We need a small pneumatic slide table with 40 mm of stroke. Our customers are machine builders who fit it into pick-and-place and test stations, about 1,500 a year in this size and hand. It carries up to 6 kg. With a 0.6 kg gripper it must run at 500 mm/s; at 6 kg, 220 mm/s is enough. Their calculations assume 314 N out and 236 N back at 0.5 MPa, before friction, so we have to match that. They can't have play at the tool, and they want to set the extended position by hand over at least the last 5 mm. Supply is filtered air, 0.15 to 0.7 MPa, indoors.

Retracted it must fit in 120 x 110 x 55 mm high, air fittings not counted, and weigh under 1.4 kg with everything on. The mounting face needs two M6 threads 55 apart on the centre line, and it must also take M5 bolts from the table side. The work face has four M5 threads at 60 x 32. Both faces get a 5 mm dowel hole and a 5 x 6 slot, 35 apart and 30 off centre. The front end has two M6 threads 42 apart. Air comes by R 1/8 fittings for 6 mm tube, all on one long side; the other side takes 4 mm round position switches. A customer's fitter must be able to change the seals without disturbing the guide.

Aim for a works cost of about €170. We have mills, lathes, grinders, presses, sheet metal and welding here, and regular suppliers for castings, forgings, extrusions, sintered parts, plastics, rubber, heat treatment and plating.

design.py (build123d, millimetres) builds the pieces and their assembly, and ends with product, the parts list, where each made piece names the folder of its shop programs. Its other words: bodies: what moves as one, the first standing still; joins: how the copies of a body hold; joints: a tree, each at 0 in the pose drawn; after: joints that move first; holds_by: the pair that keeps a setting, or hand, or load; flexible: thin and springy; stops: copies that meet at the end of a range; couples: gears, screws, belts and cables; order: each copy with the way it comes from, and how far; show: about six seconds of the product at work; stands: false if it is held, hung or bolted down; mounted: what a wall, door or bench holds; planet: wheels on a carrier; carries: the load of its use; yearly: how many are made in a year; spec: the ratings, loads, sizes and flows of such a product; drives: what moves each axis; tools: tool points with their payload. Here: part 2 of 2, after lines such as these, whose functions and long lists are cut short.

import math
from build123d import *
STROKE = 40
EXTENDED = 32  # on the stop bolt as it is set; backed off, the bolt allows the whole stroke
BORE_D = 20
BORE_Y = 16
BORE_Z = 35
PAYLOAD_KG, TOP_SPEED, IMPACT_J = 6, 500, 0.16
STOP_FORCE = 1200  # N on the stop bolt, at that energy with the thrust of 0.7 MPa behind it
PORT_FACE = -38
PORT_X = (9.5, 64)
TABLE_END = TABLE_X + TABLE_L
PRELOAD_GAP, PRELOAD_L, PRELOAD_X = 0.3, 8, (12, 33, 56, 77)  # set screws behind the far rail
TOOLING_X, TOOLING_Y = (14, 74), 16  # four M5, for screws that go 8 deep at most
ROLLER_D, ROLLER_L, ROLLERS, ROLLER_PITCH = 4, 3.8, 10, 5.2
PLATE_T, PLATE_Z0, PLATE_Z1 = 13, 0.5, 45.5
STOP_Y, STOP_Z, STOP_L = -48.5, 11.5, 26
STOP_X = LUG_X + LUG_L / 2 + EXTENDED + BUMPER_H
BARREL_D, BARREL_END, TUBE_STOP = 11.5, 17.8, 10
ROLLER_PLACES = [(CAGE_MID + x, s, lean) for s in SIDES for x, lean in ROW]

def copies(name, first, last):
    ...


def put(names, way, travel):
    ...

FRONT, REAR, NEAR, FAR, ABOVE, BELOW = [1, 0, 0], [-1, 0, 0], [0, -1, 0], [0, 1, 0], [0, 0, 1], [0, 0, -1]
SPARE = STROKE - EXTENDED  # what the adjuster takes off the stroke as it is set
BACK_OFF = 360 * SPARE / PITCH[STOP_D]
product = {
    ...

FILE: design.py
    # The rollers roll between the standing guide and the moving rails, so each row goes half as far as the table.
    # The preload screws press both rows: far rail, far row, centre guide, near row, near rail, table wall.
    "couples": [
        {"follows": "near row", "drive": "slide", "ratio": 0.5, "between": ["Roller-1", "Centre guide-1"], "friction": True, "planet": True},
        {"follows": "far row", "drive": "slide", "ratio": 0.5, "between": [f"Roller-{ROLLERS + 1}", "Centre guide-1"], "friction": True, "planet": True},
        *[{"follows": f"roller-{k}", "drive": "slide", "ratio": -s * math.degrees(1 / ROLLER_D), "between": [f"Roller-{k}", "Rail-1" if s < 0 else "Rail-2"],
           "friction": True, "planet": True} for k, (x, s, lean) in enumerate(ROLLER_PLACES, 1)],
    ],
    # Two 20 mm pistons, 628 mm2: 314 N at 0.5 MPa and 440 N at 0.7 MPa outward; back it is 236 N and 330 N
    "drives": [{"joint": "slide", "by": ["Body-1", "Piston-1"], "rated": 314, "peak": 440, "speed": TOP_SPEED, "brake": False}],
    "tools": [{"on": "Table-1", "at": [sum(TOOLING_X) / 2 + EXTENDED, 0, 0], "payload_kg": PAYLOAD_KG}],  # at 220 mm/s at most
    # Supply: air at 0.15 to 0.7 MPa from the machine's 5/2 valve; the rear port extends, the front one retracts.
    # Nothing on board is electric: the switch grooves are empty, and the machine's stop circuit dumps the air.
    # For vertical use a pilot-operated check valve with a hand bleed comes loose in the box, for the tube to the port that carries the load.
    # It keeps that port's air in when the rest is dumped, so the table still pushes upward until it is bled.
    # The gaps at the end plate and the stop lug close with the full thrust: the machine has to guard them.
    # Tightening, N m: guide and lug screws 9, adjuster screws 7, M5 screws 5, M2.5 screws 0.5, pistons and bushings 1.5, lock nut 10.
    "order": [
        {"put": ["Body-1"]},
        # Each roller is snapped through its pocket, 0.1 a side, into its cradle; a row is then handled as one piece.
        *[{"group": side, "steps": [{"put": [f"Roller cage-{k + 1}"]}, put(copies("Roller", k * ROLLERS + 1, (k + 1) * ROLLERS), NEAR, 10)]}
          for k, side in enumerate(("near row", "far row"))],
        # The guide is preloaded on the bench, where the rail screws can be reached, and goes onto the body as a unit.
        {"group": "guided table", "steps": [
            {"put": ["Table-1"]},
            put(copies("Rail", 1, 2), ABOVE, 25),
            put("Centre guide-1", ABOVE, 25),  # held level with the rails while the rows are fed in between the grooves
            put("@near row", FRONT, 90),
            put("@far row", FRONT, 90),
            put(copies("Preload screw", 1, len(PRELOAD_X)), FAR, 15),
            put(copies("Rail screw", 1, 6), ABOVE, 30),  # started with the rails, and the far ones tightened only now
            put(["Guide stopper-1", *copies("Rail stopper", 1, 2)], REAR, 25),
            put([*copies("Stopper screw", 1, 2), *copies("Stopper screw", 5, 6)], REAR, 30),
            put(["Guide stopper-2", *copies("Rail stopper", 3, 4)], FRONT, 40),
            put([*copies("Stopper screw", 3, 4), *copies("Stopper screw", 7, 8)], FRONT, 40),
            put(copies("Locating pin", 1, 2), FRONT, 15),
            put("End plate-1", FRONT, 15),
            put(copies("End plate screw", 1, 2), FRONT, 30),
            put("Bumper-1", REAR, 10)]},
        *[step for k in (1, 2) for step in (
            {"group": f"piston {k}", "steps": [
                {"put": [f"Piston-{k}"]},
                put(f"Piston seal-{k}", REAR, 15),
                *([put("Magnet-1", FRONT, 15)] if k == 2 else []),
                put(f"Piston washer-{k}", FRONT, 15),
                put(f"Rod-{k}", FRONT, 25),
                put(f"Rod bumper-{k}", FRONT, 80)]},
            put(f"@piston {k}", FRONT, 100),
            {"group": f"rod cover {k}", "steps": [{"put": [f"Rod cover-{k}"]}, put(f"O-ring-{k}", REAR, 15), put(f"Rod seal-{k}", FRONT, 10)]},
            put(f"@rod cover {k}", FRONT, 70),
            put(f"Seal support-{k}", FRONT, 55),
            put(f"Retaining ring-{k}", FRONT, 55),
            {"group": f"head cap {k}", "steps": [{"put": [f"Head cap-{k}"]}, put(f"O-ring-{k + 2}", FRONT, 10)]},
            put(f"@head cap {k}", REAR, 20),
            put(f"Retaining ring-{k + 2}", REAR, 15))],
        put(copies("Floating bushing", 1, 2), FRONT, 25),
        put("@guided table", BELOW, 35),  # the end plate's notches slip over the bushings
        put(copies("Guide screw", 1, 2), ABOVE, 45),
        put("Stop lug-1", NEAR, 20),
        put(copies("Lug screw", 1, 2), NEAR, 40),
        put(copies("Air fitting", 1, 2), NEAR, 30),
        put("Adjuster block-1", NEAR, 40),
        put(copies("Adjuster screw", 1, 2), NEAR, 40),  # tightened with the block's free end pushed forward, so that it bears on both walls of its seat
        {"group": "stop bolt", "steps": [{"put": ["Stop bolt-1"]}, put("Bumper-2", REAR, 10)]},
        put("@stop bolt", FRONT, 80),
        put("Lock nut-1", FRONT, 60),
    ],
    "show": [
        {"move": {"slide": -EXTENDED}, "seconds": 0.7},
        {"move": {"slide": 0}, "seconds": 0.7},
        {"move": {"slide": -EXTENDED, "lock": 90}, "seconds": 0.7},
        {"move": {"adjuster": BACK_OFF, "lock": -BACK_OFF}, "seconds": 1.4},
        {"move": {"slide": SPARE}, "seconds": 0.9},
        {"move": {"slide": -EXTENDED}, "seconds": 0.8},
        {"move": {"slide": SPARE}, "seconds": 0.8},
    ],
    "carries": [{"on": ["Table-1"], "newtons": 59}],
    "stands": False,
    "mounted": ["Body-1"],
    "spec": {
        "grams": 1225,
        "size": [TABLE_END + PLATE_T + EXTENDED, None, None],
        "mates": [["Body-1", "M6"], ["Body-1", "G1/8"], ["Table-1", "M5"], ["End plate-1", "M6"]],  # the ports are Rp 1/8, for R 1/8 fittings
        "work": [{"drive": "slide", "by": "fluid", "out": "slide", "travel": STROKE, "newtons": 236, "rated": 314}],
        "loads": [{"in": "Body-1", "bar": 7}, {"joint": "slide", "newtons": 440},
                  {"on": "Stop bolt-1", "newtons": STOP_FORCE, "way": FRONT, "at": [STOP_X, STOP_Y, STOP_Z]}],
        "impact_joules": IMPACT_J,
        "flows": [{"of": "air", "bar": 7, "bore": 3, "in": [x, PORT_FACE - TUBE_STOP, BORE_Z], "out": [x, BORE_Y - BORE_D / 2 - 2, BORE_Z]}
                  for x in PORT_X],
    },
}
